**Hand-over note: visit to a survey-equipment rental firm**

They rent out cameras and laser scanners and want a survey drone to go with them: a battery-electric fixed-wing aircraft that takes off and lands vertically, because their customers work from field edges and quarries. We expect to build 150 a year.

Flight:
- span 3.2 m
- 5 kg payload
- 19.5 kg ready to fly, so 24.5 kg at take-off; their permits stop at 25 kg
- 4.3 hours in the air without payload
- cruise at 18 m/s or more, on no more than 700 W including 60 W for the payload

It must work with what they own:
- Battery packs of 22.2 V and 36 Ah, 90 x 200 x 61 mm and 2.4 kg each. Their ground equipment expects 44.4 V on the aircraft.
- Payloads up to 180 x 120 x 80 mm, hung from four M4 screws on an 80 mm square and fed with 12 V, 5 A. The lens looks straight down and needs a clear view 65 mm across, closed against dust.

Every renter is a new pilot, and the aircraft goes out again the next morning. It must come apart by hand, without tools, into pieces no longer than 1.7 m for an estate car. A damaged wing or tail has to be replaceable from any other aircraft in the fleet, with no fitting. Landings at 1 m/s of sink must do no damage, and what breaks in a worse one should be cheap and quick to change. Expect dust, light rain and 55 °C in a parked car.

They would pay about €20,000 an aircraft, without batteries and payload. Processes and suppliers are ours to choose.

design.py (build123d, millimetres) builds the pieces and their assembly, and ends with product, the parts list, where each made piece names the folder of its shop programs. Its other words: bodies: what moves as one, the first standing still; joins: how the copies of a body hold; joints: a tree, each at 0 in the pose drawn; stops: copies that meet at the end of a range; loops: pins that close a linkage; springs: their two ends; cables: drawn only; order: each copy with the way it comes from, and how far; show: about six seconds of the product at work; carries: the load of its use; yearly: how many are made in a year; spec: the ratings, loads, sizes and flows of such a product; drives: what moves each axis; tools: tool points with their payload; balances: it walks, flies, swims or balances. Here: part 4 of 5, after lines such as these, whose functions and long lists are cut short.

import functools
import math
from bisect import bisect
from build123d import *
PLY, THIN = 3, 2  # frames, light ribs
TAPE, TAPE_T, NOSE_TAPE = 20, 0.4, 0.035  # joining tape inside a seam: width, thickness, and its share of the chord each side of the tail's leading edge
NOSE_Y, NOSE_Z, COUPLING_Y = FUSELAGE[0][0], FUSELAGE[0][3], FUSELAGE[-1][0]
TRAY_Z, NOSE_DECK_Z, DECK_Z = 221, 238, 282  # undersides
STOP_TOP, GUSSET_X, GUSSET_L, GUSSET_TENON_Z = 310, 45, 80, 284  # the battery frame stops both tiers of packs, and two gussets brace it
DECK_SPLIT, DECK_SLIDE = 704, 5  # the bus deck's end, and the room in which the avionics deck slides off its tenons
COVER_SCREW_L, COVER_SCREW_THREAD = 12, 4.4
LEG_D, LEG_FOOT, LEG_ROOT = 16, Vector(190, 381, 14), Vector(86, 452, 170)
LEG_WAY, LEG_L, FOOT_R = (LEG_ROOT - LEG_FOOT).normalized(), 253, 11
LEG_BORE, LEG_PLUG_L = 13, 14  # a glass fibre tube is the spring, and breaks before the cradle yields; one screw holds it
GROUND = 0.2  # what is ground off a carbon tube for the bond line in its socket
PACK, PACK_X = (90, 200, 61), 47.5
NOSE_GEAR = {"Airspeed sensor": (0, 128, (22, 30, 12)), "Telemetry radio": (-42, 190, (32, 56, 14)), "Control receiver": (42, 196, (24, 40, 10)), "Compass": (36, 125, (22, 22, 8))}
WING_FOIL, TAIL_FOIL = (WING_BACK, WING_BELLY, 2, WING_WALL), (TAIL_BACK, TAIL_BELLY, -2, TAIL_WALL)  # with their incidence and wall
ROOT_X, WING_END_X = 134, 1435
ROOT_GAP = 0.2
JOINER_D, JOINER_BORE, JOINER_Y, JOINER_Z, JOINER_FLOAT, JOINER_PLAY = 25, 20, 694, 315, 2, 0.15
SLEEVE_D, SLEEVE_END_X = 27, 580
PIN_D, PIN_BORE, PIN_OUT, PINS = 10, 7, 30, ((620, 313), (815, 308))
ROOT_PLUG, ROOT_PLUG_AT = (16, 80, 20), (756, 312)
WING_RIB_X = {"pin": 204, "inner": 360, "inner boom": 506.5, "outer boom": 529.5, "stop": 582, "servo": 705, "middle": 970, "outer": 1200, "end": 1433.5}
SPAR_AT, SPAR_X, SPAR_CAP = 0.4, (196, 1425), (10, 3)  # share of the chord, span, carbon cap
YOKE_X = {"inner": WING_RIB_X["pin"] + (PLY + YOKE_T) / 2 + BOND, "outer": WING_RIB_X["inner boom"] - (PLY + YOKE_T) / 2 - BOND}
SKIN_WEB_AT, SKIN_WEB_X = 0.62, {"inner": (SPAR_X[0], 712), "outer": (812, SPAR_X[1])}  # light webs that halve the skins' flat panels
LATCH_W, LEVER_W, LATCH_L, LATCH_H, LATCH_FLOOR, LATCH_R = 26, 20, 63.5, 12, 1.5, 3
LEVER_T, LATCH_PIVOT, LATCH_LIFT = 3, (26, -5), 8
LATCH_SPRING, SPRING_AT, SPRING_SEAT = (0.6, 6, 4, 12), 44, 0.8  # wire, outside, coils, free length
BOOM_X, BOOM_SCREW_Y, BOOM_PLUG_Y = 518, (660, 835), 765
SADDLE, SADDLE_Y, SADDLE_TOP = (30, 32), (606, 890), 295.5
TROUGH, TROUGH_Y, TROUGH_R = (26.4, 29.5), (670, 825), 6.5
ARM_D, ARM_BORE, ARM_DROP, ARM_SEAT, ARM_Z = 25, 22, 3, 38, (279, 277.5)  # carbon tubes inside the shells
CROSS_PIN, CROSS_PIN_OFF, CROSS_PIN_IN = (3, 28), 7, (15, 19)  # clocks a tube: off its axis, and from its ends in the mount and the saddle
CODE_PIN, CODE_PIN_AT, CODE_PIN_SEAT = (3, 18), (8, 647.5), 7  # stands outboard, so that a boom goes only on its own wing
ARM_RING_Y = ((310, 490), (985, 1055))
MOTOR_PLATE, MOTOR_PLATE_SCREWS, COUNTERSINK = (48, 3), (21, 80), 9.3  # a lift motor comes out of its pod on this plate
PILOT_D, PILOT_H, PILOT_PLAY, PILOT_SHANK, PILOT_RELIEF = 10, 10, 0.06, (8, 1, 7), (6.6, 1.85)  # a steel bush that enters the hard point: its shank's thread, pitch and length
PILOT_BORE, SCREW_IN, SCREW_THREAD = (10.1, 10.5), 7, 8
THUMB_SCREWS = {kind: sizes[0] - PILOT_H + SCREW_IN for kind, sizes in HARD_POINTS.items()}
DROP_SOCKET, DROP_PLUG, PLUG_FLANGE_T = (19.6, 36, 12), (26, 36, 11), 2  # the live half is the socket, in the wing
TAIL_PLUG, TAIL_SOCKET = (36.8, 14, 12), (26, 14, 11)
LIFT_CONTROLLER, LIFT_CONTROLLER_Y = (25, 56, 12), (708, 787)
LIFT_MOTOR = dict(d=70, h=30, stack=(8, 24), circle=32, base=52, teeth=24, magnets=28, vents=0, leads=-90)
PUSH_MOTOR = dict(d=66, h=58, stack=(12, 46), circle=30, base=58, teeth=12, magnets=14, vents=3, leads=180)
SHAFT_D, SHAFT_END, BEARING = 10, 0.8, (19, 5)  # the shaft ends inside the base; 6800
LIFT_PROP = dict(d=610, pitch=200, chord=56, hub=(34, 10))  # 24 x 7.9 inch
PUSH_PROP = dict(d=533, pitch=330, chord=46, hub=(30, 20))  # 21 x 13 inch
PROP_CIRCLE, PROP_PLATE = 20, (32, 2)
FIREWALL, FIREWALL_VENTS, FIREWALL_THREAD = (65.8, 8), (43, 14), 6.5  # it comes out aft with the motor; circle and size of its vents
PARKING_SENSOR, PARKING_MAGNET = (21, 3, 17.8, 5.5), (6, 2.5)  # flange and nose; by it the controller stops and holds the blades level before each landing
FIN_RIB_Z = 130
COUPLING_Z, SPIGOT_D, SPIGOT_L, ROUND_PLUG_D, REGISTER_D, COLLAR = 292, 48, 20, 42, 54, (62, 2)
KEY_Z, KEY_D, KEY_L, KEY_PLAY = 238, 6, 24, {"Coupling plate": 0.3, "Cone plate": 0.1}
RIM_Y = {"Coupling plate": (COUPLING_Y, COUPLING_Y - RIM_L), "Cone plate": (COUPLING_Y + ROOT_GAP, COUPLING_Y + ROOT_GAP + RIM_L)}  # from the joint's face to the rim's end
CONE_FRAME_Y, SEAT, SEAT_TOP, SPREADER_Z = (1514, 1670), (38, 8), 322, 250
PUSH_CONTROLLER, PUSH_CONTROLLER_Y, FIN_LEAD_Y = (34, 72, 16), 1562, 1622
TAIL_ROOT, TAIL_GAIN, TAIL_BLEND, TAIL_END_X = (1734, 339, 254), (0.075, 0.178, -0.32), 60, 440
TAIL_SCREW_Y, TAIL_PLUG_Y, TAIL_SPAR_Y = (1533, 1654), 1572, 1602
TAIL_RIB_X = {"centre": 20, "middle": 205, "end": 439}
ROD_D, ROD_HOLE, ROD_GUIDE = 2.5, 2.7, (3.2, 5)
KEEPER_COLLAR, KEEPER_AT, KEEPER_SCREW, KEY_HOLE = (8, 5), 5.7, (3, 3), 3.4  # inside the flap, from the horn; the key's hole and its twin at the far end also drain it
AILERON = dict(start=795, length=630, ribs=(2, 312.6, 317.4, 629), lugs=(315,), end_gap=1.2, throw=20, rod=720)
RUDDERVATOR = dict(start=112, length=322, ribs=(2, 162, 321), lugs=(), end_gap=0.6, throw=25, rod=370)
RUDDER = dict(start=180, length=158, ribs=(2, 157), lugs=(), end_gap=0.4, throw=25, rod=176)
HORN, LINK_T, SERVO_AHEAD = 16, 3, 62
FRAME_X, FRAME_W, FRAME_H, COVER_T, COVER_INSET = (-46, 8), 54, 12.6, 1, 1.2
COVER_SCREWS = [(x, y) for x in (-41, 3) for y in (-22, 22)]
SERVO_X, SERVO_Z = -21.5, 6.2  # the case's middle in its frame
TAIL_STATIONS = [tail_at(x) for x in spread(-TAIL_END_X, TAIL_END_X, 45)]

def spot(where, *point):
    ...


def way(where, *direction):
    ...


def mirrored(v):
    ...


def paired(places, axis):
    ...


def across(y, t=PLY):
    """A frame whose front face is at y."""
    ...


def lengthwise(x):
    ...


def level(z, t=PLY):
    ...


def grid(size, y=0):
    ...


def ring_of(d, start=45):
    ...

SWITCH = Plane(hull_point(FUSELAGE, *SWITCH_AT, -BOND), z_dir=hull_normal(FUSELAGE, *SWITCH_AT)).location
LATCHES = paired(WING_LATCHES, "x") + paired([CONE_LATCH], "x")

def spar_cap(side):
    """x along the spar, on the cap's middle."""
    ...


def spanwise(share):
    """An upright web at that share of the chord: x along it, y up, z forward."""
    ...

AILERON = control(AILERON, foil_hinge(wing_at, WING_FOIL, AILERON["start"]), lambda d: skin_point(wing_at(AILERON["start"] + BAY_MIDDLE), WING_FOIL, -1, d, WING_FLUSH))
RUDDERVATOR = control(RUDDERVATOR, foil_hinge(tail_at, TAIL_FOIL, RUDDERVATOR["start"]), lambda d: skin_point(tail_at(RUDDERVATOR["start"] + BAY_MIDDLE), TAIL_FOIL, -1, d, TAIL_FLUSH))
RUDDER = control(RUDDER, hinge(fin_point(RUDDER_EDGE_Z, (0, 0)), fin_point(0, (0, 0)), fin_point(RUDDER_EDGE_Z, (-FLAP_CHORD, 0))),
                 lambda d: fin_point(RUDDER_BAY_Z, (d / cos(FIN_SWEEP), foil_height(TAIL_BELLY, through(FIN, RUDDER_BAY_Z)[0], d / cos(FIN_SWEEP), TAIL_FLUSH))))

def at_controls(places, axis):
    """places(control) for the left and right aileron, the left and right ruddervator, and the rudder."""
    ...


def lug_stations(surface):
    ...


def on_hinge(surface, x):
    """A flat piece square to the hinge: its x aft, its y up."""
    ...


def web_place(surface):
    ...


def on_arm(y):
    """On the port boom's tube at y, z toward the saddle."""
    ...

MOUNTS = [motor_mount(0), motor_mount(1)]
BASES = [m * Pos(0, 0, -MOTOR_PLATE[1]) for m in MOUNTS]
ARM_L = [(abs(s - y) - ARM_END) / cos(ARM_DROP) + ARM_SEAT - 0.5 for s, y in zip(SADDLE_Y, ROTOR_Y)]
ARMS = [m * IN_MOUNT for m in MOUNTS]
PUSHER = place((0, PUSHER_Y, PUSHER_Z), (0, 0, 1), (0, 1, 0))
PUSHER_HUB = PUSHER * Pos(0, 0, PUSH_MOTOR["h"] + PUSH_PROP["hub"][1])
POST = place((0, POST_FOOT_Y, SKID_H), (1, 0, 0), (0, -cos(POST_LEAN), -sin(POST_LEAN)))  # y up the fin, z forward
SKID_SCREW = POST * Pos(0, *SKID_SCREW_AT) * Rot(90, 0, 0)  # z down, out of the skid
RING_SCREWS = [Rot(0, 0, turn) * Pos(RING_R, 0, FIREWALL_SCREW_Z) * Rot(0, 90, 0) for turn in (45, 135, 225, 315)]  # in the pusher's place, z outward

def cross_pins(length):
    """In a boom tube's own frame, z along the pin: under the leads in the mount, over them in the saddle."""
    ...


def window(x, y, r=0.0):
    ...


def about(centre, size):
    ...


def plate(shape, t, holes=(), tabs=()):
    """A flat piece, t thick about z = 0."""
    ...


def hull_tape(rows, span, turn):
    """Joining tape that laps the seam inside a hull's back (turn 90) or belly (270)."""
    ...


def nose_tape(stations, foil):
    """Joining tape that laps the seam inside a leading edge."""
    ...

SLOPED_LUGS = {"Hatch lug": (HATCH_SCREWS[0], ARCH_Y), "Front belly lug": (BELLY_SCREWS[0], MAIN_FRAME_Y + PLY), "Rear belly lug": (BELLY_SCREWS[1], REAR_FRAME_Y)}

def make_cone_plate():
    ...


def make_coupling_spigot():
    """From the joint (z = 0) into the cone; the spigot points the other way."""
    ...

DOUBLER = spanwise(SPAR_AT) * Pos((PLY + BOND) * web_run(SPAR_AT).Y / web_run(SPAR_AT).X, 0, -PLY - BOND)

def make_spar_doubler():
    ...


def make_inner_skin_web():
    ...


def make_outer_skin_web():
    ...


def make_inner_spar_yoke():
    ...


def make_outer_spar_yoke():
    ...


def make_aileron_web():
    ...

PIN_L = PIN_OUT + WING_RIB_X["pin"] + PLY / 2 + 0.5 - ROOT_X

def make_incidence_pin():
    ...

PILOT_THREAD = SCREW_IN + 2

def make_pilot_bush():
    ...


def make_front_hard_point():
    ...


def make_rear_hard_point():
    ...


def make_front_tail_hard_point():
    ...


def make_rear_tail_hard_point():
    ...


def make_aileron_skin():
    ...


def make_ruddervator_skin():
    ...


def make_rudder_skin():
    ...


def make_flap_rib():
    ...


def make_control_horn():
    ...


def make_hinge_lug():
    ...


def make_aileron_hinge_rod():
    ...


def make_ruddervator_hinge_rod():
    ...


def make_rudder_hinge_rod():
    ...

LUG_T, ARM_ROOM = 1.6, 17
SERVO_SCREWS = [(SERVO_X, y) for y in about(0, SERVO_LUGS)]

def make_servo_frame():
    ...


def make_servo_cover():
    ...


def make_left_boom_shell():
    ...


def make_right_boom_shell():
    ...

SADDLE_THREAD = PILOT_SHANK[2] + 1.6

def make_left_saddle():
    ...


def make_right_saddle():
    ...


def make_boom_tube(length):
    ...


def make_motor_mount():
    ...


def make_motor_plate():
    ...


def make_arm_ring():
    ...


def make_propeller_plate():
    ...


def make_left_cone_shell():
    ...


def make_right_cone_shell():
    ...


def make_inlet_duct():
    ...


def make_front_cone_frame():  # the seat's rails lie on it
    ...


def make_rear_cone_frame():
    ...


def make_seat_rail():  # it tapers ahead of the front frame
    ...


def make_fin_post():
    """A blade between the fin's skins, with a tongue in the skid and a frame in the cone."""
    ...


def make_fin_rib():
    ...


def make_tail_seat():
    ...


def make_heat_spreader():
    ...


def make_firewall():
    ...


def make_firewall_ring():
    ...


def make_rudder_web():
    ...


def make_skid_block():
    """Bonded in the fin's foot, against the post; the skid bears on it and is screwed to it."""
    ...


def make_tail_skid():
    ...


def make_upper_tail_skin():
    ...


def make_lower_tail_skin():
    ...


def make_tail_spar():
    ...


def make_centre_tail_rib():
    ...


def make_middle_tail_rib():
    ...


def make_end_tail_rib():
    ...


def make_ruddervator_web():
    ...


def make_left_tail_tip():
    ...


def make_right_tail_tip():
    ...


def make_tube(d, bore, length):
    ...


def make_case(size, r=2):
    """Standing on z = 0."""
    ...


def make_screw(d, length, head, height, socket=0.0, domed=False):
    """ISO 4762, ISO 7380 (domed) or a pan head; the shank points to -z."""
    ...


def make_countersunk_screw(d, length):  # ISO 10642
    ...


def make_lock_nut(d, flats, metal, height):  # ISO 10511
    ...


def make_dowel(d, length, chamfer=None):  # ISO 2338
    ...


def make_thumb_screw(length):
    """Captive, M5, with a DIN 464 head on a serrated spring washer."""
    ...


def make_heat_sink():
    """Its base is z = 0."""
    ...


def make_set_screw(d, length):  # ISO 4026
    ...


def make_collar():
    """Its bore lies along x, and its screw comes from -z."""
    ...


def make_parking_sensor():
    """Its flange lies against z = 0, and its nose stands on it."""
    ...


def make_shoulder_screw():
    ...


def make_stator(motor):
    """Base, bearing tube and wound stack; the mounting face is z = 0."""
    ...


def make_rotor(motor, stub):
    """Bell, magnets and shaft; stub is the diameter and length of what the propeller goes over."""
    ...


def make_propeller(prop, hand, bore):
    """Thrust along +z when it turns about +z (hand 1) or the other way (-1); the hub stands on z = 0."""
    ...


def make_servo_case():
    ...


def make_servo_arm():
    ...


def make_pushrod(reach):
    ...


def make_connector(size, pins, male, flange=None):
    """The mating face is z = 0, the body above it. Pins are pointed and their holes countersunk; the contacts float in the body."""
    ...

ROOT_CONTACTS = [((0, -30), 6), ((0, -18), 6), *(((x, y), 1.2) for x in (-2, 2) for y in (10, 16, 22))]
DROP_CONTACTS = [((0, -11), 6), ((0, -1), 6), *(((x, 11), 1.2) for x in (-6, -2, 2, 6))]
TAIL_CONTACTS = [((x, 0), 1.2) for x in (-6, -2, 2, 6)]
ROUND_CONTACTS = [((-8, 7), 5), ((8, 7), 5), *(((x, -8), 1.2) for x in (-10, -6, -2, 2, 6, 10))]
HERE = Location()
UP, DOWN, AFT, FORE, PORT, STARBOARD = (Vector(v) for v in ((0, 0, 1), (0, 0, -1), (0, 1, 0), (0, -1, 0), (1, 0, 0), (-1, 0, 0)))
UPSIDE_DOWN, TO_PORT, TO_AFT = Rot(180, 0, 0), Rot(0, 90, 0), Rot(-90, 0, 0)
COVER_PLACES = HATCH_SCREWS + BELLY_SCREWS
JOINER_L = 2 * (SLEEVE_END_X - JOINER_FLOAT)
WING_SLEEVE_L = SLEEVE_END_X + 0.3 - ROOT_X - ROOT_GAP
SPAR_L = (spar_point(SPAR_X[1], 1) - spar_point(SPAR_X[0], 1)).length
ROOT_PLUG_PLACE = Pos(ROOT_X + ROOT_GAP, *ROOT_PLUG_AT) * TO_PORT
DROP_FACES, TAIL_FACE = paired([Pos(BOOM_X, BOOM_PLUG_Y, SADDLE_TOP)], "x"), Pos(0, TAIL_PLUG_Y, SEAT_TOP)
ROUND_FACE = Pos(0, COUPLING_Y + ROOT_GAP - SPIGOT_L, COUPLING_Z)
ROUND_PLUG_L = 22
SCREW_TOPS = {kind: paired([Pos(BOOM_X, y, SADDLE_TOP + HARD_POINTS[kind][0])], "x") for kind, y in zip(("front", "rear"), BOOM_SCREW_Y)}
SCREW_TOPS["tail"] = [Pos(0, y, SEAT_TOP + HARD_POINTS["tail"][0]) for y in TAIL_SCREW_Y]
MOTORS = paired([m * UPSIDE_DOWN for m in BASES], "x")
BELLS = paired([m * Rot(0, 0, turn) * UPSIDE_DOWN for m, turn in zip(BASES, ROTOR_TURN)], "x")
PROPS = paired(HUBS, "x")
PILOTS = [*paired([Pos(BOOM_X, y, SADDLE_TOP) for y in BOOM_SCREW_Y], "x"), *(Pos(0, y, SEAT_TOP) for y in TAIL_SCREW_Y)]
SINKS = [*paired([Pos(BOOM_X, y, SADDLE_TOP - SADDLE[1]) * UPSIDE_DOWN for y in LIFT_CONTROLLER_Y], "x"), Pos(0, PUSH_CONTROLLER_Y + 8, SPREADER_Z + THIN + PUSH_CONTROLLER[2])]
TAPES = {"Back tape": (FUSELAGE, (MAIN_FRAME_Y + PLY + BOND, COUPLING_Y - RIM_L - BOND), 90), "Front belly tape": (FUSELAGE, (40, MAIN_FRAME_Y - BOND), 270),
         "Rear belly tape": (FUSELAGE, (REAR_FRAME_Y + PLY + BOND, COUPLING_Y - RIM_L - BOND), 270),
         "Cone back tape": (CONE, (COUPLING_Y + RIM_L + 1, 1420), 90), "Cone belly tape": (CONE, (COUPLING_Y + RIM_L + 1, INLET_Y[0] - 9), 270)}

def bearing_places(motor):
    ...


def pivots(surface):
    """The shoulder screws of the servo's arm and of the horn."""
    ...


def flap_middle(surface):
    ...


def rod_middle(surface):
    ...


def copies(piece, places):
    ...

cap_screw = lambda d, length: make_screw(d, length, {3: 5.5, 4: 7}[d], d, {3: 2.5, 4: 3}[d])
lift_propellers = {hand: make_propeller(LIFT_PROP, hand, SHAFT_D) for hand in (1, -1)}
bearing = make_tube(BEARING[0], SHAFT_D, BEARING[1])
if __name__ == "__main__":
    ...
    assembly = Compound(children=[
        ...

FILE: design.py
        *copies(make_spar_doubler(), paired([DOUBLER], "z")),  # Spar doubler
        *copies(make_inner_spar_yoke(), paired([lengthwise(YOKE_X["inner"])], "z")),  # Inner spar yoke
        *copies(make_outer_spar_yoke(), paired([lengthwise(YOKE_X["outer"])], "z")),  # Outer spar yoke
        *copies(make_inner_skin_web(), paired([spanwise(SKIN_WEB_AT)], "z")),  # Inner skin web
        *copies(make_outer_skin_web(), paired([spanwise(SKIN_WEB_AT)], "z")),  # Outer skin web
        *copies(plate(window(about(0, SPAR_L), about(0, SPAR_CAP[0])), SPAR_CAP[1]), paired([spar_cap(-1), spar_cap(1)], "y")),  # Spar cap
        *copies(make_tube(SLEEVE_D, JOINER_D, WING_SLEEVE_L), paired([Pos(ROOT_X + ROOT_GAP, JOINER_Y, JOINER_Z) * TO_PORT], "x")),  # Wing sleeve
        *copies(make_incidence_pin(), paired([Pos(ROOT_X - PIN_OUT + PIN_L, *p) * Rot(0, -90, 0) for p in PINS], "x")),  # Incidence pin
        *copies(make_connector(ROOT_PLUG, ROOT_CONTACTS, True), paired([ROOT_PLUG_PLACE], "x")),  # Wing plug
        *copies(make_aileron_web(), paired([web_place(AILERON)], "z")),  # Aileron web
        *copies(make_front_hard_point(), paired([Pos(BOOM_X, BOOM_SCREW_Y[0], SADDLE_TOP)], "x")),  # Front hard point
        *copies(make_rear_hard_point(), paired([Pos(BOOM_X, BOOM_SCREW_Y[1], SADDLE_TOP)], "x")),  # Rear hard point
        *copies(make_thumb_screw(THUMB_SCREWS["front"]), SCREW_TOPS["front"]),  # Front thumb screw
        *copies(make_thumb_screw(THUMB_SCREWS["rear"]), SCREW_TOPS["rear"]),  # Rear thumb screw
        *copies(make_connector(DROP_SOCKET, DROP_CONTACTS, False), [p * Pos(0, 0, 0.2) for p in DROP_FACES]),  # Boom socket
        *copies(make_connector(DROP_PLUG, DROP_CONTACTS, True, (SADDLE[0], DROP_PLUG[1], PLUG_FLANGE_T)), [p * Rot(0, 180, 0) for p in DROP_FACES]),  # Boom plug
        *copies(make_pilot_bush(), PILOTS),  # Pilot bush
        *copies(make_heat_sink(), SINKS),  # Heat sink

        *copies(make_aileron_skin(), paired([flap_middle(AILERON)], "x")),  # Aileron skin
        *copies(make_ruddervator_skin(), paired([flap_middle(RUDDERVATOR)], "x")),  # Ruddervator skin
        flap_middle(RUDDER) * make_rudder_skin(),  # Rudder skin-1
        *copies(make_aileron_hinge_rod(), paired([rod_middle(AILERON)], "x")),  # Aileron hinge rod
        *copies(make_ruddervator_hinge_rod(), paired([rod_middle(RUDDERVATOR)], "x")),  # Ruddervator hinge rod
        rod_middle(RUDDER) * make_rudder_hinge_rod(),  # Rudder hinge rod-1
        *copies(make_collar(), at_controls(lambda s: [s["hinge"] * Pos(KEEPER_AT, 0, 0)], "x")),  # Rod collar
        *copies(make_set_screw(*KEEPER_SCREW), at_controls(lambda s: [s["hinge"] * Pos(KEEPER_AT, 0, -ROD_D / 2 - KEEPER_SCREW[1]) * UPSIDE_DOWN], "x")),  # Rod screw, locking patch
        *copies(make_flap_rib(), at_controls(lambda s: [on_hinge(s, x + 0.1 * (x < 5)) for x in s["ribs"]], "z")),  # Flap rib
        *copies(make_control_horn(), at_controls(lambda s: [on_hinge(s, 0)], "z")),  # Control horn
        *copies(make_hinge_lug(), at_controls(lambda s: [on_hinge(s, x) for x in lug_stations(s)], "z")),  # Hinge lug
        *copies(make_servo_frame(), at_controls(lambda s: [s["bay"]], "y")),  # Servo frame
        *copies(make_servo_cover(), at_controls(lambda s: [s["bay"] * Pos(0, 0, COVER_T / 2)], "y")),  # Servo cover
        *copies(make_servo_case(), at_controls(lambda s: [s["bay"] * Pos(0, 0, SERVO_Z)], "z")),  # Servo
        *copies(make_servo_arm(), at_controls(lambda s: [s["shaft"]], "y")),  # Servo output
        *copies(make_screw(2.2, 6.5, 4.2, 1.8), at_controls(lambda s: [s["bay"] * Pos(*p, z) * UPSIDE_DOWN for ps, z in ((SERVO_SCREWS, SERVO_Z - LUG_T / 2), (COVER_SCREWS, 0)) for p in ps], "x")),  # Servo screw
        *copies(make_pushrod(AILERON["reach"]), paired([AILERON["link"]], "x")),  # Aileron pushrod
        *copies(make_pushrod(RUDDERVATOR["reach"]), paired([RUDDERVATOR["link"]], "x")),  # Ruddervator pushrod
        RUDDER["link"] * make_pushrod(RUDDER["reach"]),  # Rudder pushrod-1
        *copies(make_shoulder_screw(), at_controls(pivots, "x")),  # Link screw

        *copies(make_left_boom_shell(), [Pos(x, 0, 0) for x in (BOOM_X, -BOOM_X)]),  # Left boom shell
        *copies(make_right_boom_shell(), [Pos(x, 0, 0) for x in (BOOM_X, -BOOM_X)]),  # Right boom shell
        Pos(BOOM_X, 0, 0) * make_left_saddle(),  # Left saddle-1
        Pos(-BOOM_X, 0, 0) * make_right_saddle(),  # Right saddle-1
        *copies(make_dowel(*CODE_PIN), paired([Pos(BOOM_X + CODE_PIN_AT[0], CODE_PIN_AT[1], SADDLE_TOP - CODE_PIN_SEAT)], "x")),  # Coding pin
        *copies(make_boom_tube(ARM_L[0]), paired(ARMS[:1], "x")),  # Front boom tube
        *copies(make_boom_tube(ARM_L[1]), paired(ARMS[1:], "x")),  # Rear boom tube
        *copies(make_dowel(*CROSS_PIN), paired([arm * pin * Pos(0, 0, -CROSS_PIN[1] / 2) for arm, length in zip(ARMS, ARM_L) for pin in cross_pins(length)], "x")),  # Cross pin
        *copies(make_arm_ring(), paired([on_arm(y) for ys in ARM_RING_Y for y in ys], "x")),  # Arm ring
        *copies(make_motor_mount(), paired(MOUNTS, "x")),  # Motor mount
        *copies(make_motor_plate(), paired([m * Pos(0, 0, MOTOR_PLATE[1] / 2) for m in BASES], "x")),  # Motor plate
        *copies(cap_screw(3, 8), [m * Pos(*p) for m in MOTORS for p in grid(MOTOR_PLATE_SCREWS)]),  # Motor plate screw, thread lock
        *copies(make_countersunk_screw(4, 8), [m * Pos(*p, COUNTERSINK / 2 - 4.48 - MOTOR_PLATE[1]) * UPSIDE_DOWN for m in MOTORS for p in ring_of(LIFT_MOTOR["circle"])]),  # Lift motor screw, thread lock
        *copies(make_case(LIFT_CONTROLLER), paired([Pos(BOOM_X, y, SADDLE_TOP - TROUGH[1]) for y in LIFT_CONTROLLER_Y], "x")),  # Lift controller
        *copies(make_stator(LIFT_MOTOR), MOTORS),  # Lift motor stator
        *copies(make_rotor(LIFT_MOTOR, (SHAFT_D, LIFT_PROP["hub"][1] + PROP_PLATE[1])), BELLS),  # Lift motor rotor
        *copies(bearing, [m * p for m in MOTORS for p in bearing_places(LIFT_MOTOR)]),  # Lift motor bearing
        *copies(lift_propellers[-1], [PROPS[0], PROPS[3]]),  # Clockwise propeller
        *copies(lift_propellers[1], [PROPS[1], PROPS[2]]),  # Anticlockwise propeller
        *copies(make_propeller_plate(), [p * Pos(0, 0, -PROP_PLATE[1] / 2) for p in PROPS]),  # Propeller plate
        *copies(cap_screw(3, 16), [hub * Pos(*p, -PROP_PLATE[1]) * UPSIDE_DOWN for hub in PROPS for p in ring_of(PROP_CIRCLE)]),  # Propeller screw, thread lock

        HERE * make_left_cone_shell(),  # Left cone shell-1
        HERE * make_right_cone_shell(),  # Right cone shell-1
        HERE * hull_tape(*TAPES["Cone back tape"]),  # Cone back tape-1
        HERE * hull_tape(*TAPES["Cone belly tape"]),  # Cone belly tape-1
        HERE * make_inlet_duct(),  # Inlet duct-1
        HERE * make_cone_plate(),  # Cone plate-1
        Pos(0, COUPLING_Y + ROOT_GAP, COUPLING_Z) * TO_AFT * make_coupling_spigot(),  # Coupling spigot-1
        Pos(0, RIM_Y["Cone plate"][1] - KEY_L, KEY_Z) * TO_AFT * make_dowel(KEY_D, KEY_L),  # Coupling key-1
        ROUND_FACE * TO_AFT * make_connector((ROUND_PLUG_D - 0.1, ROUND_PLUG_L), ROUND_CONTACTS, True),  # Cone plug-1
        across(CONE_FRAME_Y[0]) * make_front_cone_frame(),  # Front cone frame-1
        across(CONE_FRAME_Y[1]) * make_rear_cone_frame(),  # Rear cone frame-1
        level(SEAT_TOP - SEAT[1], SEAT[1]) * make_tail_seat(),  # Tail seat-1
        *copies(make_seat_rail(), paired([level(SEAT_TOP - PLY)], "z")),  # Seat rail
        TAIL_FACE * Rot(0, 180, 0) * make_connector(TAIL_SOCKET, TAIL_CONTACTS, False),  # Tail socket-1
        level(SPREADER_Z, THIN) * make_heat_spreader(),  # Heat spreader-1
        Pos(0, PUSH_CONTROLLER_Y, SPREADER_Z + THIN) * make_case(PUSH_CONTROLLER),  # Pusher controller-1
        PUSHER * make_firewall_ring(),  # Firewall ring-1
        PUSHER * Pos(0, 0, -FIREWALL[1] / 2) * make_firewall(),  # Firewall-1
        *copies(make_screw(3, 8, 5.7, 1.65, 2, True), [PUSHER * screw for screw in RING_SCREWS]),  # Firewall screw, thread lock
        PUSHER * make_stator(PUSH_MOTOR),  # Pusher motor stator-1
        *copies(cap_screw(4, 14), [PUSHER * Pos(*p, -FIREWALL[1]) * UPSIDE_DOWN for p in ring_of(PUSH_MOTOR["circle"])]),  # Motor screw, thread lock
        PUSHER * make_rotor(PUSH_MOTOR, (8, 44)),  # Pusher motor rotor-1
        *copies(bearing, [PUSHER * p for p in bearing_places(PUSH_MOTOR)]),  # Pusher motor bearing
        PUSHER * Pos(0, 0, SHAFT_END - PARKING_MAGNET[1]) * make_dowel(*PARKING_MAGNET, 0.2),  # Parking magnet-1
        PUSHER * Pos(0, 0, -FIREWALL[1]) * make_parking_sensor(),  # Parking sensor-1
        PUSHER_HUB * UPSIDE_DOWN * make_propeller(PUSH_PROP, -1, 8),  # Pusher propeller-1
        PUSHER_HUB * make_tube(16, 8.4, 1.6),  # Pusher washer-1
        PUSHER_HUB * Pos(0, 0, 1.6) * make_lock_nut(8, 13, 6.8, 9.2),  # Pusher nut-1
        web_place(RUDDER) * make_rudder_web(),  # Rudder web-1
        POST * make_fin_post(),  # Fin post-1
        level(FIN_RIB_Z, THIN) * make_fin_rib(),  # Fin rib-1
        HERE * make_skid_block(),  # Skid block-1
        HERE * make_tail_skid(),  # Tail skid-1
        SKID_SCREW * make_screw(2.9, 9.5, 5.5, 2.4),  # Skid screw-1

        HERE * make_upper_tail_skin(),  # Upper tail skin-1
        HERE * make_lower_tail_skin(),  # Lower tail skin-1
        HERE * nose_tape(TAIL_STATIONS, TAIL_FOIL),  # Tail nose tape-1
        TAIL_FACE * Pos(0, 0, 0.2) * make_connector(TAIL_PLUG, TAIL_CONTACTS, True),  # Tail plug-1
        HERE * make_left_tail_tip(),  # Left tail tip-1
        HERE * make_right_tail_tip(),  # Right tail tip-1
        across(TAIL_SPAR_Y - PLY / 2) * make_tail_spar(),  # Tail spar-1
        *copies(make_centre_tail_rib(), paired([lengthwise(TAIL_RIB_X["centre"])], "z")),  # Centre tail rib
        *copies(make_middle_tail_rib(), paired([lengthwise(TAIL_RIB_X["middle"])], "z")),  # Middle tail rib
        *copies(make_end_tail_rib(), paired([lengthwise(TAIL_RIB_X["end"])], "z")),  # End tail rib
        *copies(make_ruddervator_web(), paired([web_place(RUDDERVATOR)], "z")),  # Ruddervator web
        Pos(0, TAIL_SCREW_Y[0], SEAT_TOP) * make_front_tail_hard_point(),  # Front tail hard point-1
        Pos(0, TAIL_SCREW_Y[1], SEAT_TOP) * make_rear_tail_hard_point(),  # Rear tail hard point-1
        *copies(make_thumb_screw(THUMB_SCREWS["tail"]), SCREW_TOPS["tail"]),  # Tail thumb screw
    ])


# ================================================================ The product
def xyz(v):
    return [round(c, 4) for c in v]


def made(finish, material, *names):
    return {name: {"folder": name.lower().replace(" ", "_"), "material": material, "finish": finish} for name in names}


def bought(name, grams, finish, material, **more):
    return {"bought": name, "grams": grams, "finish": finish, "material": material, **more}


def thread(male, d, pitch, start, end):
    return {"male": male, "d": d, "pitch": pitch, "from": list(start), "to": list(end)}


def carbon_tube(d, bore, length, more, finish="black plastic"):
    return bought(f"carbon fibre tube {d:g} x {bore:g}, {length:.0f} long, {more}", round(math.pi / 4 * (d * d - bore * bore) * length * 0.00155), finish, "carbon fibre")


def tape(fibre, width, length):
    return bought(f"woven {fibre} tape {width:.0f} wide, {length:.0f} long, laid wet in resin", round(width * length * TAPE_T * 0.0015), "black plastic" if fibre == "carbon fibre" else "#d9dcc8 plastic", fibre)


def thumb_screw(kind):
    length = THUMB_SCREWS[kind]
    return bought(f"captive knurled thumb screw M5x{length}, stainless, with serrated spring washer", 16, "stainless steel", "stainless steel 303",
                  threads=[thread(True, 5, 0.8, (0, 0, SCREW_THREAD - length), (0, 0, -length))])


def pilot_threads(ys, top, depth):
    return [thread(False, *PILOT_SHANK[:2], (0, y, top), (0, y, top - depth)) for y in ys]


def outrunner(label, name, motor, grams, rotor_threads):
    base = [thread(False, 4, 0.7, (*p, 0), (*p, 6)) for p in ring_of(motor["circle"])]
    return {f"{label} stator": bought(name, round(0.6 * grams), "black paint", "aluminium 6061-T6", threads=base),
            f"{label} rotor": bought(name, round(0.4 * grams) - 10, "black paint", "aluminium 6061-T6", threads=rotor_threads),
            f"{label} bearing": bought(name, 5, "steel", "bearing steel 100Cr6")}


WHITE, GREY, BLACK = "#f1f0ec paint", "#77777b paint", "black plastic"
SERVO_NAME = "digital wing servo 30 x 10 x 35, 7.4 V 1 A, steel gears 300:1, ball-raced output, potentiometer, 1.05 N m"
HATCH_LIPS = [f"{side} {end} hatch lip" for side in ("Left", "Right") for end in ("front", "rear")]
PIECES = {
    # Each module is painted whole after bonding; the paint is listed by the piece
    **made(WHITE, "ASA", "Left fuselage shell", "Right fuselage shell", "Hatch", "Belly cover", "Left boom shell", "Right boom shell", "Left cone shell", "Right cone shell",
           "Upper tail skin", "Lower tail skin", "Aileron skin", "Ruddervator skin", "Rudder skin"),
    **made(WHITE, "plywood", "Left upper wing skin", "Left lower wing skin", "Right upper wing skin", "Right lower wing skin"),
    **made(WHITE, "spruce", "Left leading edge", "Right leading edge"),

    **made(WHITE, "resin", "Left wing tip", "Right wing tip", "Left tail tip", "Right tail tip", "Left leg fairing", "Right leg fairing", "Tail skid", "Antenna foot"),
    **made(BLACK, "resin", "Servo frame", "Front hatch sill", "Rear hatch sill", "Belly sill", "Window frame", "Inlet duct", "Skid block", *HATCH_LIPS),
    **made(BLACK, "ASA", "Bus base"),
    **made("plywood", "plywood", "Nose frame", "Arch frame", "Battery frame", "Battery gusset", "Main frame", "Rear frame", "Aft frame", "Nose deck", "Plug deck", "Battery tray", "Bus deck", "Avionics deck",
           "Side frame", "Hatch rail", *(f"{name.capitalize()} rib" for name in WING_RIB_X), "Spar web", "Spar doubler", "Inner spar yoke", "Outer spar yoke", "Inner skin web", "Outer skin web",
           "Aileron web", "Flap rib", "Arm ring", "Front cone frame", "Rear cone frame", "Rudder web", "Middle tail rib", "End tail rib", "Ruddervator web",
           "Front hatch rib", "Rear hatch rib", "Fin rib"),
    **made(BLACK, "phenolic laminate", "Root rib", "Tail spar", "Centre tail rib", "Hinge lug", "Servo cover"),
    **made("aluminium", "aluminium 6061-T6", "Payload plate", "Heat spreader"),
    **made("anodised aluminium", "aluminium 6061-T6", "Cover lug", *SLOPED_LUGS, "Front hard point", "Rear hard point", "Front tail hard point", "Rear tail hard point", "Screw cup",
           "Motor mount", "Leg beam", "Leg socket", "Leg plug", "Keel"),
    **made("anodised aluminium", "aluminium 7075-T6", "Fin post", "Aileron hinge rod", "Ruddervator hinge rod", "Rudder hinge rod"),
    **made("grey anodised aluminium", "aluminium 6061-T6", "Latch body", "Latch lever", "Latch keeper", "Left saddle", "Right saddle", "Tail seat", "Coupling plate", "Cone plate", "Coupling socket", "Coupling spigot", "Nose bush"),
    **made("black anodised aluminium", "aluminium 6061-T6", "Incidence pin", "Control horn", "Firewall", "Firewall ring", "Motor plate", "Propeller plate"),
    **made("stainless steel", "stainless steel 304", "Latch spring"),
    **made("stainless steel", "stainless steel 303", "Pilot bush"),
    **made("tin", "copper", "Bus bar"),
    **made("green", "FR4", "Power board"),
    **made("plywood", "plywood", "Seat rail"),
    "Cover screw": bought(f"captive knurled thumb screw M4x{COVER_SCREW_L}, stainless, with serrated spring washer", 4, "stainless steel", "stainless steel 303",
                          threads=[thread(True, 4, 0.7, (0, 0, COVER_SCREW_THREAD - COVER_SCREW_L), (0, 0, -COVER_SCREW_L))]),
    "Payload screw, locking patch": {"bought": "ISO4762 M4x12"}, "Payload nut": {"bought": "CLINCH M4"}, "Firewall screw, thread lock": {"bought": "ISO7380 M3x8"},
    "Cross pin": {"bought": "ISO2338 {}x{}".format(*CROSS_PIN), "finish": "stainless steel"}, "Coding pin": {"bought": "ISO2338 {}x{}".format(*CODE_PIN), "finish": "stainless steel"},
    "Lift motor screw, thread lock": {"bought": "ISO10642 M4x8"}, "Motor plate screw, thread lock": {"bought": "ISO4762 M3x8"},
    "Board screw": {"bought": "ISO4762 M3x16"}, "Board nut": {"bought": "ISO10511 M3"}, "Bus screw": {"bought": "TAPPING 2.9x9.5"}, "Skid screw": {"bought": "TAPPING 2.9x9.5"}, "Servo screw": {"bought": "TAPPING 2.2x6.5"},
    "Motor screw, thread lock": {"bought": "ISO4762 M4x14"}, "Propeller screw, thread lock": {"bought": "ISO4762 M3x16"},
    "Pusher washer": {"bought": "ISO7089 M8"}, "Pusher nut": {"bought": "ISO7040 M8"}, "Latch pin": {"bought": f"ISO2338 3x{LATCH_W}"}, "Coupling key": {"bought": f"ISO2338 {KEY_D}x{KEY_L}"},
    "Front thumb screw": thumb_screw("front"), "Rear thumb screw": thumb_screw("rear"), "Tail thumb screw": thumb_screw("tail"),
    "Link screw": bought("shoulder screw 3 x 3.2, M2, stainless, with locking patch", 0.5, "stainless steel", "stainless steel 303", threads=[thread(True, 2, 0.4, (0, 0, 0), (0, 0, -THIN))]),
    "Leg screw, locking patch": {"bought": "ISO4762 M4x12"}, "Rod screw, locking patch": {"bought": "ISO4026 M{}x{}".format(*KEEPER_SCREW)},
    "Rod collar": bought("shaft collar 2.6 x 8 x 5, M3, stainless", 1.6, "stainless steel", "stainless steel 303", threads=[thread(False, 3, 0.5, (0, 0, -KEEPER_COLLAR[0] / 2), (0, 0, -0.5))]),
    "Board spacer": bought("nylon spacer 6 x 3.2 x 6", 0.2, "white plastic", "PA6"),
    "Wing joiner": carbon_tube(JOINER_D, JOINER_BORE, JOINER_L, f"ground to {JOINER_D - JOINER_PLAY:g}"),
    **{name: carbon_tube(SLEEVE_D, JOINER_D, length, "wound at 45 degrees on a ground mandrel") for name, length in (("Centre sleeve", 2 * ROOT_X), ("Wing sleeve", WING_SLEEVE_L))},
    **{f"{end} boom tube": carbon_tube(ARM_D, ARM_BORE, length, f"ground to {ARM_D - GROUND:g} and cross-drilled") for end, length in zip(("Front", "Rear"), ARM_L)},
    "Leg": bought(f"pull-wound glass fibre tube {LEG_D} x {LEG_BORE}, {LEG_L} long, ground to {LEG_D - GROUND:g}", round(math.pi / 4 * (LEG_D ** 2 - LEG_BORE ** 2) * LEG_L * 0.0019), WHITE, "glass fibre"),
    **{name: tape("glass fibre" if name == "Front belly tape" else "carbon fibre", TAPE, y1 - y0) for name, (_, (y0, y1), _) in TAPES.items()},  # glass under the radios
    "Tail nose tape": tape("glass fibre", 0.75 * TAPE, 2.1 * TAIL_END_X),
    "Hatch seal": bought("self-adhesive closed-cell EPDM foam tape 6 x 2", 3, "black foam", "foam"),
    "Battery pad": bought("self-adhesive closed-cell foam pad 26 x 110 x 20", 3, "black foam", "foam"),  # drawn squeezed
    "Camera window": bought("optical glass window 82 x 2, anti-reflection coated", 26, "clear", "glass"),
    "Spar cap": bought(f"pultruded carbon fibre strip 10 x 3, {SPAR_L:.0f} long", 57, BLACK, "carbon fibre"),
    "Foot": bought("ball ferrule for 16 mm tube", 8, "light grey rubber", "rubber EPDM"),
    "Pitot tube": bought("pitot-static tube 6 x 180", 12, GREY, "aluminium 6061-T6"),
    "Battery pack": bought("lithium battery pack 6S 22.2 V 36 Ah 800 Wh, with protection and thermistor", 2425, "#2b3a55 plastic", "PVC"),
    "Battery strap": bought("hook-and-loop battery strap 25 x 500", 10, "black fabric", "fabric"),
    "Battery plug": bought("anti-spark plug and socket QS8-S, 180 A", 38, "black plastic", "PA6"),
    "Current sensor": bought("Hall current sensor 400 A", 35, BLACK, "ABS"),
    "Fuse": bought("blade fuse 5 A 58 V in its holder", 8, BLACK, "PA6"),
    "Payload converter": bought("potted step-down converter, 60 V to 12 V 5 A", 18, BLACK, "ABS"),
    "Payload socket": bought("latching socket, 2 x 10 A and 6 signals", 5, BLACK, "PBT-GF30"),
    "Compass": bought("three-axis compass, 5 V", 6, BLACK, "ABS"),
    "Heat sink": bought("extruded heat sink 25 x 56 x 8, black anodised", 12, "black anodised aluminium", "aluminium 6063-T6"),
    "Autopilot": bought("autopilot with three inertial units, two barometers and two supply inputs, 5 V 3 W", 90, "#e2711d plastic", "ABS"),
    "Autopilot damper": bought("self-adhesive damper 10 x 6", 0.6, "blue rubber", "rubber"),
    "Airspeed sensor": bought("airspeed sensor 5 V", 10, BLACK, "ABS"), "Telemetry radio": bought("telemetry radio 900 MHz 1 W, 5 V", 35, GREY, "ABS"),
    "Control receiver": bought("control receiver 2.4 GHz, 5 V", 12, BLACK, "ABS"), "Arming switch": bought("sealed 12 mm panel push button with lamp, 5 V", 5, BLACK, "PA6"),
    "Telemetry antenna": bought("self-adhesive dipole antenna 900 MHz, 79 x 10, with 50 ohm coax and plug", 4, BLACK, "PET"),
    "Control antenna": bought("self-adhesive dipole antenna 2.4 GHz, 35 x 9, with 50 ohm coax and plug", 1, BLACK, "PET"),
    "Parking sensor": bought("potted magnetic angle encoder, 5 V", 4, BLACK, "ABS"), "Parking magnet": bought("diametric neodymium magnet 6 x 2.5", 0.5, "nickel", "neodymium"),
    "GNSS antenna puck": bought("sealed GNSS receiver with antenna, 5 V", 35, BLACK, "ABS"),
    "Wing plug": bought("floating blind-mate plug, 2 x 150 A and 6 signals", 26, "#d8d8dc plastic", "PBT-GF30"), "Wing socket": bought("blind-mate socket, 2 x 150 A and 6 signals", 26, "#d8d8dc plastic", "PBT-GF30"),
    "Boom plug": bought("floating blind-mate plug, 2 x 150 A and 4 signals", 16, BLACK, "PBT-GF30"), "Boom socket": bought("blind-mate socket, 2 x 150 A and 4 signals", 16, BLACK, "PBT-GF30"),
    "Tail plug": bought("floating blind-mate plug, 4 x 5 A", 6, BLACK, "PBT-GF30"), "Tail socket": bought("blind-mate socket, 4 x 5 A", 5, BLACK, "PBT-GF30"),
    "Cone plug": bought("round blind-mate plug, 2 x 80 A and 6 signals", 25, "#38383c plastic", "PBT-GF30"), "Cone socket": bought("round blind-mate socket, 2 x 80 A and 6 signals", 25, "#38383c plastic", "PBT-GF30"),
    "Lift controller": bought("sensorless speed controller 12S 50 V 80 A", 45, "#b02a22 plastic", "aluminium 6061-T6"),
    "Pusher controller": bought("speed controller 12S 50 V 100 A, with encoder input and propeller parking", 80, "#b02a22 plastic", "aluminium 6061-T6"),
    **outrunner("Lift motor", "brushless outrunner motor 6216, 170 rpm/V, 44.4 V, 2800 W peak", LIFT_MOTOR, 365,
                [thread(False, 3, 0.5, (*p, LIFT_MOTOR["h"]), (*p, LIFT_MOTOR["h"] - 5)) for p in ring_of(PROP_CIRCLE)]),
    **outrunner("Pusher motor", "brushless outrunner motor 5834, 200 rpm/V, 44.4 V, 2500 W peak", PUSH_MOTOR, 560, [thread(True, 8, 1.25, (0, 0, PUSH_MOTOR["h"] + 16), (0, 0, PUSH_MOTOR["h"] + 44))]),
    "Clockwise propeller": bought("carbon propeller 24 x 7.9 inch, clockwise", 62, BLACK, "carbon fibre"),
    "Anticlockwise propeller": bought("carbon propeller 24 x 7.9 inch, anticlockwise", 62, BLACK, "carbon fibre"),
    "Pusher propeller": bought("carbon pusher propeller 21 x 13 inch", 70, BLACK, "carbon fibre"),
    "Servo": bought(SERVO_NAME, 25, "#9a2430 paint", "aluminium 6061-T6"),
    "Servo output": bought(SERVO_NAME, 3, "black paint", "aluminium 6061-T6", threads=[thread(False, 2, 0.4, (THIN / 2, 0, -HORN), (-THIN / 2, 0, -HORN))]),
    **{f"{name} pushrod": bought(f"M3 pushrod with two nylon ball links, set to {surface['reach']:.1f}", 4, BLACK, "PA6-GF30")
       for name, surface in (("Aileron", AILERON), ("Ruddervator", RUDDERVATOR), ("Rudder", RUDDER))},
}
PIECES["Pilot bush"]["threads"] = [thread(True, *PILOT_SHANK[:2], (0, 0, -PILOT_RELIEF[1]), (0, 0, -PILOT_SHANK[2])), thread(False, 5, 0.8, (0, 0, PILOT_H), (0, 0, PILOT_H - PILOT_THREAD))]
PIECES["Left saddle"]["threads"] = PIECES["Right saddle"]["threads"] = pilot_threads(BOOM_SCREW_Y, SADDLE_TOP, SADDLE_THREAD)
PIECES["Tail seat"]["threads"] = pilot_threads(TAIL_SCREW_Y, SEAT[1] / 2, SEAT[1])

APART = {"left wing": 205, "right wing": 205, "left boom": 190, "right boom": 190, "tail cone": 205, "tail": 199}
SCREW_TURN, UNSCREWED = 360 / 0.8, {}  # degrees a millimetre on M5
bodies, joins, joints, stops, loops, springs, drives, cables = {"fuselage": []}, [], [], [], [], [], [], []


def named(piece, *numbers):
    return [f"{piece}-{k}" for k in numbers]


def run(piece, first, count):
    return named(piece, *range(first + 1, first + count + 1))


def glue(these, *those):  # epoxy or methacrylate in the airframe; controllers and sinks sit on thermal transfer tape, other boxed electronics on pads that peel off, and the arming button has its own nut
    joins.extend([a, b, "glue"] for a in ([these] if isinstance(these, str) else these) for b in those)


def put(what, direction=None, travel=60):
    return {"put": [what] if isinstance(what, str) else what, **({"from": xyz(direction), "travel": travel} if direction is not None else {})}


def group(name, steps, direction, travel=60):
    return [{"group": name, "steps": steps}, put("@" + name, direction, travel)]


def settle(body, steps):
    """What the steps put, and no moving body has taken, belongs to this body."""
    taken = {copy for copies_of in bodies.values() for copy in copies_of}
    found = lambda steps: [copy for step in steps for copy in (found(step["steps"]) if "group" in step else step["put"]) if copy[0] != "@"]
    bodies[body] = [copy for copy in found(steps) if copy not in taken]
    return steps


def hand(k):
    """Index 0 is port, 1 starboard: the side's name, and what mirrors a point or direction to it."""
    return ("left", "right")[k], (Vector, mirrored)[k]


def control_surface(name, kind, surface, k, host, web, skin):
    """Surface k of the five: the steps that make its web, and those that hang it and fit its servo once the skins are closed."""
    side, own = hand(k % 2)[1], k % 2 + 1
    every = [AILERON, AILERON, RUDDERVATOR, RUDDERVATOR, RUDDER]
    ribs = run("Flap rib", sum(len(s["ribs"]) for s in every[:k]), len(surface["ribs"]))
    lugs = run("Hinge lug", sum(len(lug_stations(s)) for s in every[:k]), len(lug_stations(surface)))
    flap, rod, link = (f"{kind} {part}-{own}" for part in ("skin", "hinge rod", "pushrod"))
    horn, frame, cover, case, arm = (f"{part}-{k + 1}" for part in ("Control horn", "Servo frame", "Servo cover", "Servo", "Servo output"))
    screws, pins = run("Servo screw", 6 * k, 6), run("Link screw", 2 * k, 2)
    along, aft, out = side(way(surface["hinge"], 1, 0, 0)), side(way(surface["hinge"], 0, 1, 0)), side(way(surface["bay"], 0, 0, -1))
    at = lambda where, *p: xyz(side(spot(surface[where], *p)))
    collar, keeper = f"Rod collar-{k + 1}", f"Rod screw, locking patch-{k + 1}"
    bodies.update({name: [flap, rod, horn, *ribs, collar, keeper, pins[1]], f"{name} servo": [arm, pins[0]], f"{name} link": [link]})
    # Ribs, collar and horn are bonded on a waxed mandrel, which is then drawn; the skin's two edges are also bonded to each other
    glue(ribs, flap), glue([horn, collar], ribs[0]), glue(lugs, web), glue(frame, skin)
    joints.extend([{"name": name, "type": "hinge", "on": host, "moves": name, "at": at("hinge", 0, 0, 0), "axis": xyz(along), "range": [-surface["throw"], surface["throw"]]},
                   {"name": f"{name} servo", "type": "hinge", "on": host, "moves": f"{name} servo", "at": at("shaft", -8, 0, 0), "axis": xyz(along)},
                   {"name": f"{name} link", "type": "hinge", "on": f"{name} servo", "moves": f"{name} link", "at": at("shaft", 2.6, 0, -HORN), "axis": xyz(along)}])
    loops.append({"between": [f"{name} link", name], "at": at("hinge", 2.6, 0, -HORN), "axis": xyz(along)})
    drives.append({"joint": name, "by": [case, arm], "rated": 0.45, "peak": 1.05, "speed": 400, "brake": False})
    half = len(ribs) // 2
    bench = [put(flap), put(ribs[half:], along, surface["length"]), *[put(ribs[1:half], -along, surface["length"])] * (half > 1), *(put(copy, -along, 20) for copy in (collar, ribs[0], horn))]
    hang = [*group(name, bench, aft), put(rod, along, surface["rod"] + 60), put(keeper, side(way(surface["hinge"], 0, 0, -1)), 10)]
    fit = [put(frame, out, 30), put([case, arm], out, 30), put(screws[:2], out, 20), put(cover, out, 30), put(screws[2:], out, 20), put(link, along, 10), put(pins, along, 10)]
    return [put(web), put(lugs, aft, 20)], hang + fit


def latch(k, name, host, seats, keeper_seats):
    """Latch k and its keeper are bonded on master gauges, so that modules interchange; the order shows them with the module home."""
    where, (body, lever, keeper, pin, spring) = LATCHES[k], (f"Latch {part}-{k + 1}" for part in ("body", "lever", "keeper", "pin", "spring"))
    out = way(where, 0, 0, 1)
    bodies[name] = [lever]
    bodies[host] += [body, pin, spring]
    glue(body, *seats), glue(keeper, *keeper_seats), joins.append([pin, body, "press"])
    joints.append({"name": name, "type": "hinge", "on": host, "moves": name, "at": xyz(spot(where, 0, *LATCH_PIVOT)), "axis": xyz(way(where, -1, 0, 0)), "range": [0, LATCH_LIFT]})
    stops.extend({"joint": name, "at": angle, "between": [lever, body]} for angle in (0, LATCH_LIFT))
    springs.append({"copy": spring, "from": [host, xyz(spot(where, 0, SPRING_AT, LATCH_FLOOR - LATCH_H - SPRING_SEAT))], "to": [name, xyz(spot(where, 0, SPRING_AT, SPRING_SEAT - LEVER_T))]})
    return [put(keeper, out, 30), *group(name, [put(body), put(spring, out, 20), put(lever, out, 20), put(pin, way(where, 1, 0, 0), 30)], out, 30)]


def thumb(name, kind, number, point, host, clear):
    """A thumb screw through a hard point into a pilot bush; it stays in the hard point, and leaves with it."""
    screw, where = f"{kind.capitalize()} thumb screw-{number}", SCREW_TOPS[kind][number - 1]
    free = (clear + 2) * SCREW_TURN  # it turns only for the length of its thread
    UNSCREWED[name] = (SCREW_IN + 1) * SCREW_TURN
    bodies[name] = [screw]
    joints.append({"name": name, "type": "screw", "on": host, "moves": name, "at": xyz(where.position), "axis": [0, 0, 1], "pitch": 0.8, "range": [0, free], "comes_out": True,
                   "holds_by": [screw, point]})
    return {name: free}


def module(name, host, at, axis, travel, after, held):  # guided only by its joiner, spigot or pilots, and then carried off by hand
    joints.append({"name": name, "type": "slide", "on": host, "moves": name, "at": xyz(at), "axis": xyz(axis), "range": [0, travel], "comes_out": True, "after": after, "holds_by": held})


def fuselage():
    shells = port, stbd = "Left fuselage shell-1", "Right fuselage shell-1"
    nose, arch, stop, main, rear, aft = (f"{name} frame-1" for name in ("Nose", "Arch", "Battery", "Main", "Rear", "Aft"))
    tray, plug_deck, nose_deck, deck, avionics = "Battery tray-1", "Plug deck-1", "Nose deck-1", "Bus deck-1", "Avionics deck-1"
    sides, rails, gussets, ribs, pads = (named(name, 1, 2) for name in ("Side frame", "Hatch rail", "Battery gusset", "Root rib", "Battery pad"))
    lugs, hangers, cups, screws = ["Hatch lug-1", *named("Cover lug", 1, 2), "Front belly lug-1", "Rear belly lug-1"], run("Cover lug", 2, 4), run("Screw cup", 0, 5), run("Cover screw", 0, 5)
    gear, dampers, legs, fairings = [f"{name}-1" for name in NOSE_GEAR], run("Autopilot damper", 0, 4), named("Leg", 1, 2), ["Left leg fairing-1", "Right leg fairing-1"]
    beam, keels, sockets, plugs, nuts = "Leg beam-1", named("Keel", 1, 2), named("Leg socket", 1, 2), run("Battery plug", 0, 4), run("Payload nut", 0, 4)
    sills, belly_sill, (back_tape, front_tape, rear_tape) = ["Front hatch sill-1", "Rear hatch sill-1"], "Belly sill-1", (f"{name} tape-1" for name in ("Back", "Front belly", "Rear belly"))
    on_deck = ["Current sensor-1", *run("Fuse", 0, 3), "Payload converter-1"]
    lips, arches = [f"{name}-1" for name in HATCH_LIPS], ["Front hatch rib-1", "Rear hatch rib-1"]
    long_dipoles, short_dipoles = named("Telemetry antenna", 1, 2), named("Control antenna", 1, 2)
    glue(lips + arches, "Hatch-1"), glue(nose, long_dipoles[0], short_dipoles[0]), glue(aft, long_dipoles[1]), glue(nose_deck, short_dipoles[1])
    glue([nose, arch, stop, main, rear, aft, tray, nose_deck, "Coupling plate-1", "Nose bush-1", *sills, belly_sill, back_tape, front_tape, rear_tape, "Antenna foot-1"], *shells), glue(port, stbd)
    glue(nose_deck, nose, arch, *gear), glue(tray, stop, main), glue(plug_deck, arch, stop, *plugs, *gussets), glue(stop, *gussets), glue(sides, main, rear, deck, "Centre sleeve-1")
    glue(main, deck, *lugs[1:4], *pads, "Payload socket-1", sills[1], belly_sill), glue(arch, lugs[0], *sills), glue(rear, lugs[4], belly_sill, back_tape), glue(nose, sills[0])
    glue(front_tape, nose, arch, stop), glue(aft, back_tape, rear_tape), glue("Hatch seal-1", *sills), glue(cups[:3], "Hatch-1"), glue([*cups[3:], "Window frame-1"], "Belly cover-1")
    glue("Camera window-1", "Window frame-1"), glue("Antenna foot-1", "GNSS antenna puck-1"), glue(deck, "Bus base-1", *on_deck), glue(dampers, avionics, "Autopilot-1")
    glue("Coupling socket-1", "Coupling plate-1", "Cone socket-1"), glue("Pitot tube-1", "Nose bush-1"), glue(keels, tray, stop, main), glue("Arming switch-1", port)
    joins.extend([*([piece, beam, "weld"] for piece in keels + sockets), *([nut, "Payload plate-1", "press"] for nut in nuts)])  # TIG, in a jig
    for k in (0, 1):
        glue(sides[k], *hangers[1 - k::2]), glue(shells[k], rails[k], ribs[k]), glue(ribs[k], "Centre sleeve-1", f"Wing socket-{k + 1}"), glue(legs[k], f"Leg plug-{k + 1}", fairings[k], f"Foot-{k + 1}")
    cradle = [put(beam), put(keels[0], PORT), put(keels[1], STARBOARD), *(put(sockets[k], hand(k)[1](-LEG_WAY)) for k in (0, 1))]
    frame = [put(deck), put("Bus base-1", UP), put(named("Bus bar", 1, 2), UP), put(run("Bus screw", 0, 4), UP), put(on_deck, UP),
             put(sides[0], PORT), put(sides[1], STARBOARD), put(hangers, UP), put(main, FORE), put(rear, AFT), put(tray, FORE), *group("leg cradle", cradle, FORE),
             put(stop, FORE), put(plug_deck, FORE), put(gussets, FORE), put(arch, FORE), put(nose_deck, FORE), put(nose, FORE),
             put(lugs[:3] + lugs[4:] + pads, FORE, 30), put([lugs[3], "Payload socket-1"], AFT, 30), put(plugs + gear, UP, 40), put(rails[0], PORT), put(rails[1], STARBOARD),
             put("Centre sleeve-1", PORT, 300), put([*sills, back_tape], UP, 130), put(aft, DOWN), put([belly_sill, front_tape, rear_tape], DOWN, 80),
             put([*long_dipoles, short_dipoles[0]], FORE, 10), put(short_dipoles[1], UP, 10)]
    steps = [*frame, put(port, PORT, 200), put("Arming switch-1", way(SWITCH, 0, 0, 1), 25),
             *group("coupling", [put("Coupling plate-1"), put("Coupling socket-1", FORE), put("Cone socket-1", FORE)], STARBOARD, 120),
             put(stbd, STARBOARD, 200), put("Nose bush-1", FORE), put("Pitot tube-1", FORE), put(["Hatch seal-1", "Antenna foot-1"], UP, 130), put("GNSS antenna puck-1", UP)]
    for k in (0, 1):
        side = hand(k)[1]
        leg = [put(legs[k]), put(f"Leg plug-{k + 1}", side(LEG_WAY), 20), put(fairings[k], side(-LEG_WAY), 250), put(f"Foot-{k + 1}", side(-LEG_WAY))]
        steps += [put(ribs[k], side(PORT)), put(f"Wing socket-{k + 1}", side(PORT)), *group(f"{hand(k)[0]} leg", leg, side(-LEG_WAY), 90), put(f"Leg screw, locking patch-{k + 1}", side(LEG_WAY), 50)]
    bench = [put(avionics), put(dampers, UP), put("Autopilot-1", UP), put(run("Board spacer", 0, 4), UP), put("Power board-1", UP), put(run("Board screw", 0, 4), UP), put(run("Board nut", 0, 4), DOWN)]
    steps += [{"group": "avionics", "steps": bench}, {"put": ["@avionics"], "path": [[0, 1 - DECK_SLIDE, 0], [0, 0, -50], [0, -95, 0], [0, 0, -150]]},  # in through the belly
              {"group": "payload mount", "steps": [put("Payload plate-1"), put(nuts, UP, 10)]}, {"put": ["@payload mount"], "path": [[0, 0, -40], [0, 18, 0], [0, 0, -140]]},
              put(run("Payload screw, locking patch", 0, 4), DOWN, 30)]
    covers, glazing = [], [put("Window frame-1", UP), put("Camera window-1", UP)]
    for name, panel, numbers, direction, more in (("belly", "Belly cover-1", (3, 4), DOWN, glazing), ("hatch", "Hatch-1", (0, 1, 2), UP, [put(arches, DOWN, 120), put(lips[:2], STARBOARD, 30), put(lips[2:], PORT, 30)])):
        outward = [way(COVER_PLACES[k], 0, 0, 1) for k in numbers]
        covers += [*group(name, [put(panel), *more, *(put(cups[k], out, 20) for k, out in zip(numbers, outward))], direction, 150), *(put(screws[k], out, 20) for k, out in zip(numbers, outward))]
    packs, straps = run("Battery pack", 0, 4), run("Battery strap", 0, 4)
    joins.extend([strap, held, "tie"] for k, strap in enumerate(straps) for held in (tray, packs[k % 2], packs[k % 2 + 2]))
    # The straps stay in the tray's slots, and are only closed after the packs are in
    over_stop = lambda tier: [[0, 0, STOP_TOP + 1 - TRAY_Z - PLY - tier * PACK[2]], [0, -12, 0], [0, 0, 200]]
    load = [{"put": packs[:2], "path": over_stop(0)}, {"put": packs[2:], "path": over_stop(1)}, {"put": straps, "in_place": "threaded"}]
    return steps + [put("Wing joiner-1", PORT, 750)], load + covers


def wing(k):
    (label, side), n = hand(k), k + 1
    name, outboard = f"{label} wing", side(PORT)
    upper, lower, tip = (f"{label.capitalize()} {part}-1" for part in ("upper wing skin", "lower wing skin", "wing tip"))
    ribs = {rib: f"{rib.capitalize()} rib-{n}" for rib in WING_RIB_X}
    boom_ribs, plain = [ribs["inner boom"], ribs["outer boom"]], [copy for rib, copy in ribs.items() if "boom" not in rib]
    points, socket, nose = [f"Front hard point-{n}", f"Rear hard point-{n}"], f"Boom socket-{n}", f"{label.capitalize()} leading edge-1"
    doubler, yokes, skin_webs = f"Spar doubler-{n}", [f"Inner spar yoke-{n}", f"Outer spar yoke-{n}"], [f"Inner skin web-{n}", f"Outer skin web-{n}"]
    caps, pins, web, rear, sleeve, root = run("Spar cap", 2 * k, 2), run("Incidence pin", 2 * k, 2), f"Spar web-{n}", f"Aileron web-{n}", f"Wing sleeve-{n}", f"Root rib-{n + 2}"
    lugs, fit = control_surface(f"{label} aileron", "Aileron", AILERON, k, name, rear, lower)
    glue([*ribs.values(), rear, root, tip, nose, *skin_webs], upper, lower), glue(upper, lower, caps[1]), glue(lower, caps[0]), glue(web, *caps, *list(ribs.values())[:-1])
    glue(boom_ribs, *points, socket), glue(sleeve, root, *(ribs[rib] for rib, x in WING_RIB_X.items() if x < SLEEVE_END_X)), glue(pins, root, ribs["pin"]), glue(root, f"Wing plug-{n}")
    glue(tip, ribs["end"]), glue(doubler, web, *caps), glue(yokes, sleeve, web), glue(yokes[0], ribs["pin"]), glue(yokes[1], boom_ribs[0])
    steps = [put(lower), put([caps[0], nose], UP), *group(f"{label} boom ribs", [put(boom_ribs[0]), put([*points, socket], outboard), put(boom_ribs[1], outboard)], UP),
             put(plain, UP), put([web, *skin_webs], UP), put([doubler, *yokes], UP), put(caps[1], UP), put(sleeve, -outboard, 470), *group(f"{label} aileron web", lugs, UP), put(upper, UP),
             put(root, -outboard), put([*pins, f"Wing plug-{n}"], -outboard, 110), put(tip, outboard), *fit]
    steps = group(name, settle(name, steps), outboard, 500)
    latches = [f"{label} {end} latch" for end in ("front", "rear")]
    for j, latch_name in enumerate(latches):
        steps += latch(2 * k + j, latch_name, name, [root, upper], [f"Root rib-{n}"])
    # Both latches hold the wing, as both screws hold a boom or the tail; each module names one holder
    module(name, "fuselage", side(Vector(ROOT_X, JOINER_Y, JOINER_Z)), outboard, JOINER_L + 20, dict.fromkeys(latches, LATCH_LIFT), [f"Latch lever-{2 * k + 1}", f"Latch keeper-{2 * k + 1}"])
    return steps


def boom(k):
    (label, side), n = hand(k), k + 1
    name, saddle, plug, shells = f"{label} boom", f"{label.capitalize()} saddle-1", f"Boom plug-{n}", [f"Left boom shell-{n}", f"Right boom shell-{n}"]
    controllers, sinks, pilots, coding = run("Lift controller", 2 * k, 2), run("Heat sink", 2 * k, 2), run("Pilot bush", 2 * k, 2), f"Coding pin-{n}"
    glue(saddle, plug, *controllers, *sinks), glue(*shells), joins.append([coding, saddle, "press"])
    steps, later = [put(saddle), put([*pilots, coding], UP, 30), put(controllers, UP), put(plug, UP), put(sinks, DOWN)], []
    for j, end in enumerate(("front", "rear")):
        m = 2 * k + j
        tube, rings, mount, rotor = f"{end.capitalize()} boom tube-{n}", run("Arm ring", 2 * m, 2), f"Motor mount-{m + 1}", f"{label} {end} rotor"
        motor = [f"Lift motor stator-{m + 1}", f"Lift motor rotor-{m + 1}", *run("Lift motor bearing", 2 * m, 2)]
        propeller = ("Clockwise propeller-1", "Anticlockwise propeller-1", "Anticlockwise propeller-2", "Clockwise propeller-2")[m]
        clamp, screws = f"Propeller plate-{m + 1}", run("Propeller screw, thread lock", 4 * m, 4)
        out, up = side(way(ARMS[j], 0, 0, -1)), side(way(MOUNTS[j], 0, 0, 1))
        pins, athwart = run("Cross pin", 2 * m, 2), side(way(ARMS[j], 1, 0, 0))
        glue(tube, saddle, mount, *rings), glue(rings, *shells), joins.extend([pin, seat, "press"] for pin, seat in zip(pins, (mount, saddle)))
        bodies[rotor] = [motor[1], propeller, clamp, *screws]
        joints.append({"name": rotor, "type": "hinge", "on": name, "moves": rotor, "at": xyz(side(spot(BASES[j], 0, 0, -12))), "axis": xyz(up)})
        drives.append({"joint": rotor, "by": motor[:2], "rated": 2, "peak": 3.5, "speed": 6500 * 6, "brake": False})  # 0.056 N m/A at 36 and 63 A
        steps += [put(tube, out), put(rings[::-1] if j else rings, out, 350), put(mount, out), put(pins, athwart, 35)]
        later += [*group(f"{label} {end} motor", [put(motor), put(f"Motor plate-{m + 1}", up), put(run("Lift motor screw, thread lock", 4 * m, 4), up, 30)], -up),
                  put(run("Motor plate screw, thread lock", 4 * m, 4), -up), put(propeller, -up), put(clamp, -up), put(screws, -up)]
    steps = settle(name, steps + [put(shells[0], PORT), put(shells[1], STARBOARD), *later])
    free = {**thumb(f"{label} front boom screw", "front", n, f"Front hard point-{n}", name, APART[name]), **thumb(f"{label} rear boom screw", "rear", n, f"Rear hard point-{n}", name, APART[name])}
    module(name, f"{label} wing", side(Vector(BOOM_X, BOOM_PLUG_Y, SADDLE_TOP)), DOWN, APART[name], free, [f"Front thumb screw-{n}", pilots[0]])
    return [*group(name, steps, DOWN, 120), put([f"Front thumb screw-{n}", f"Rear thumb screw-{n}"], UP, 70)]
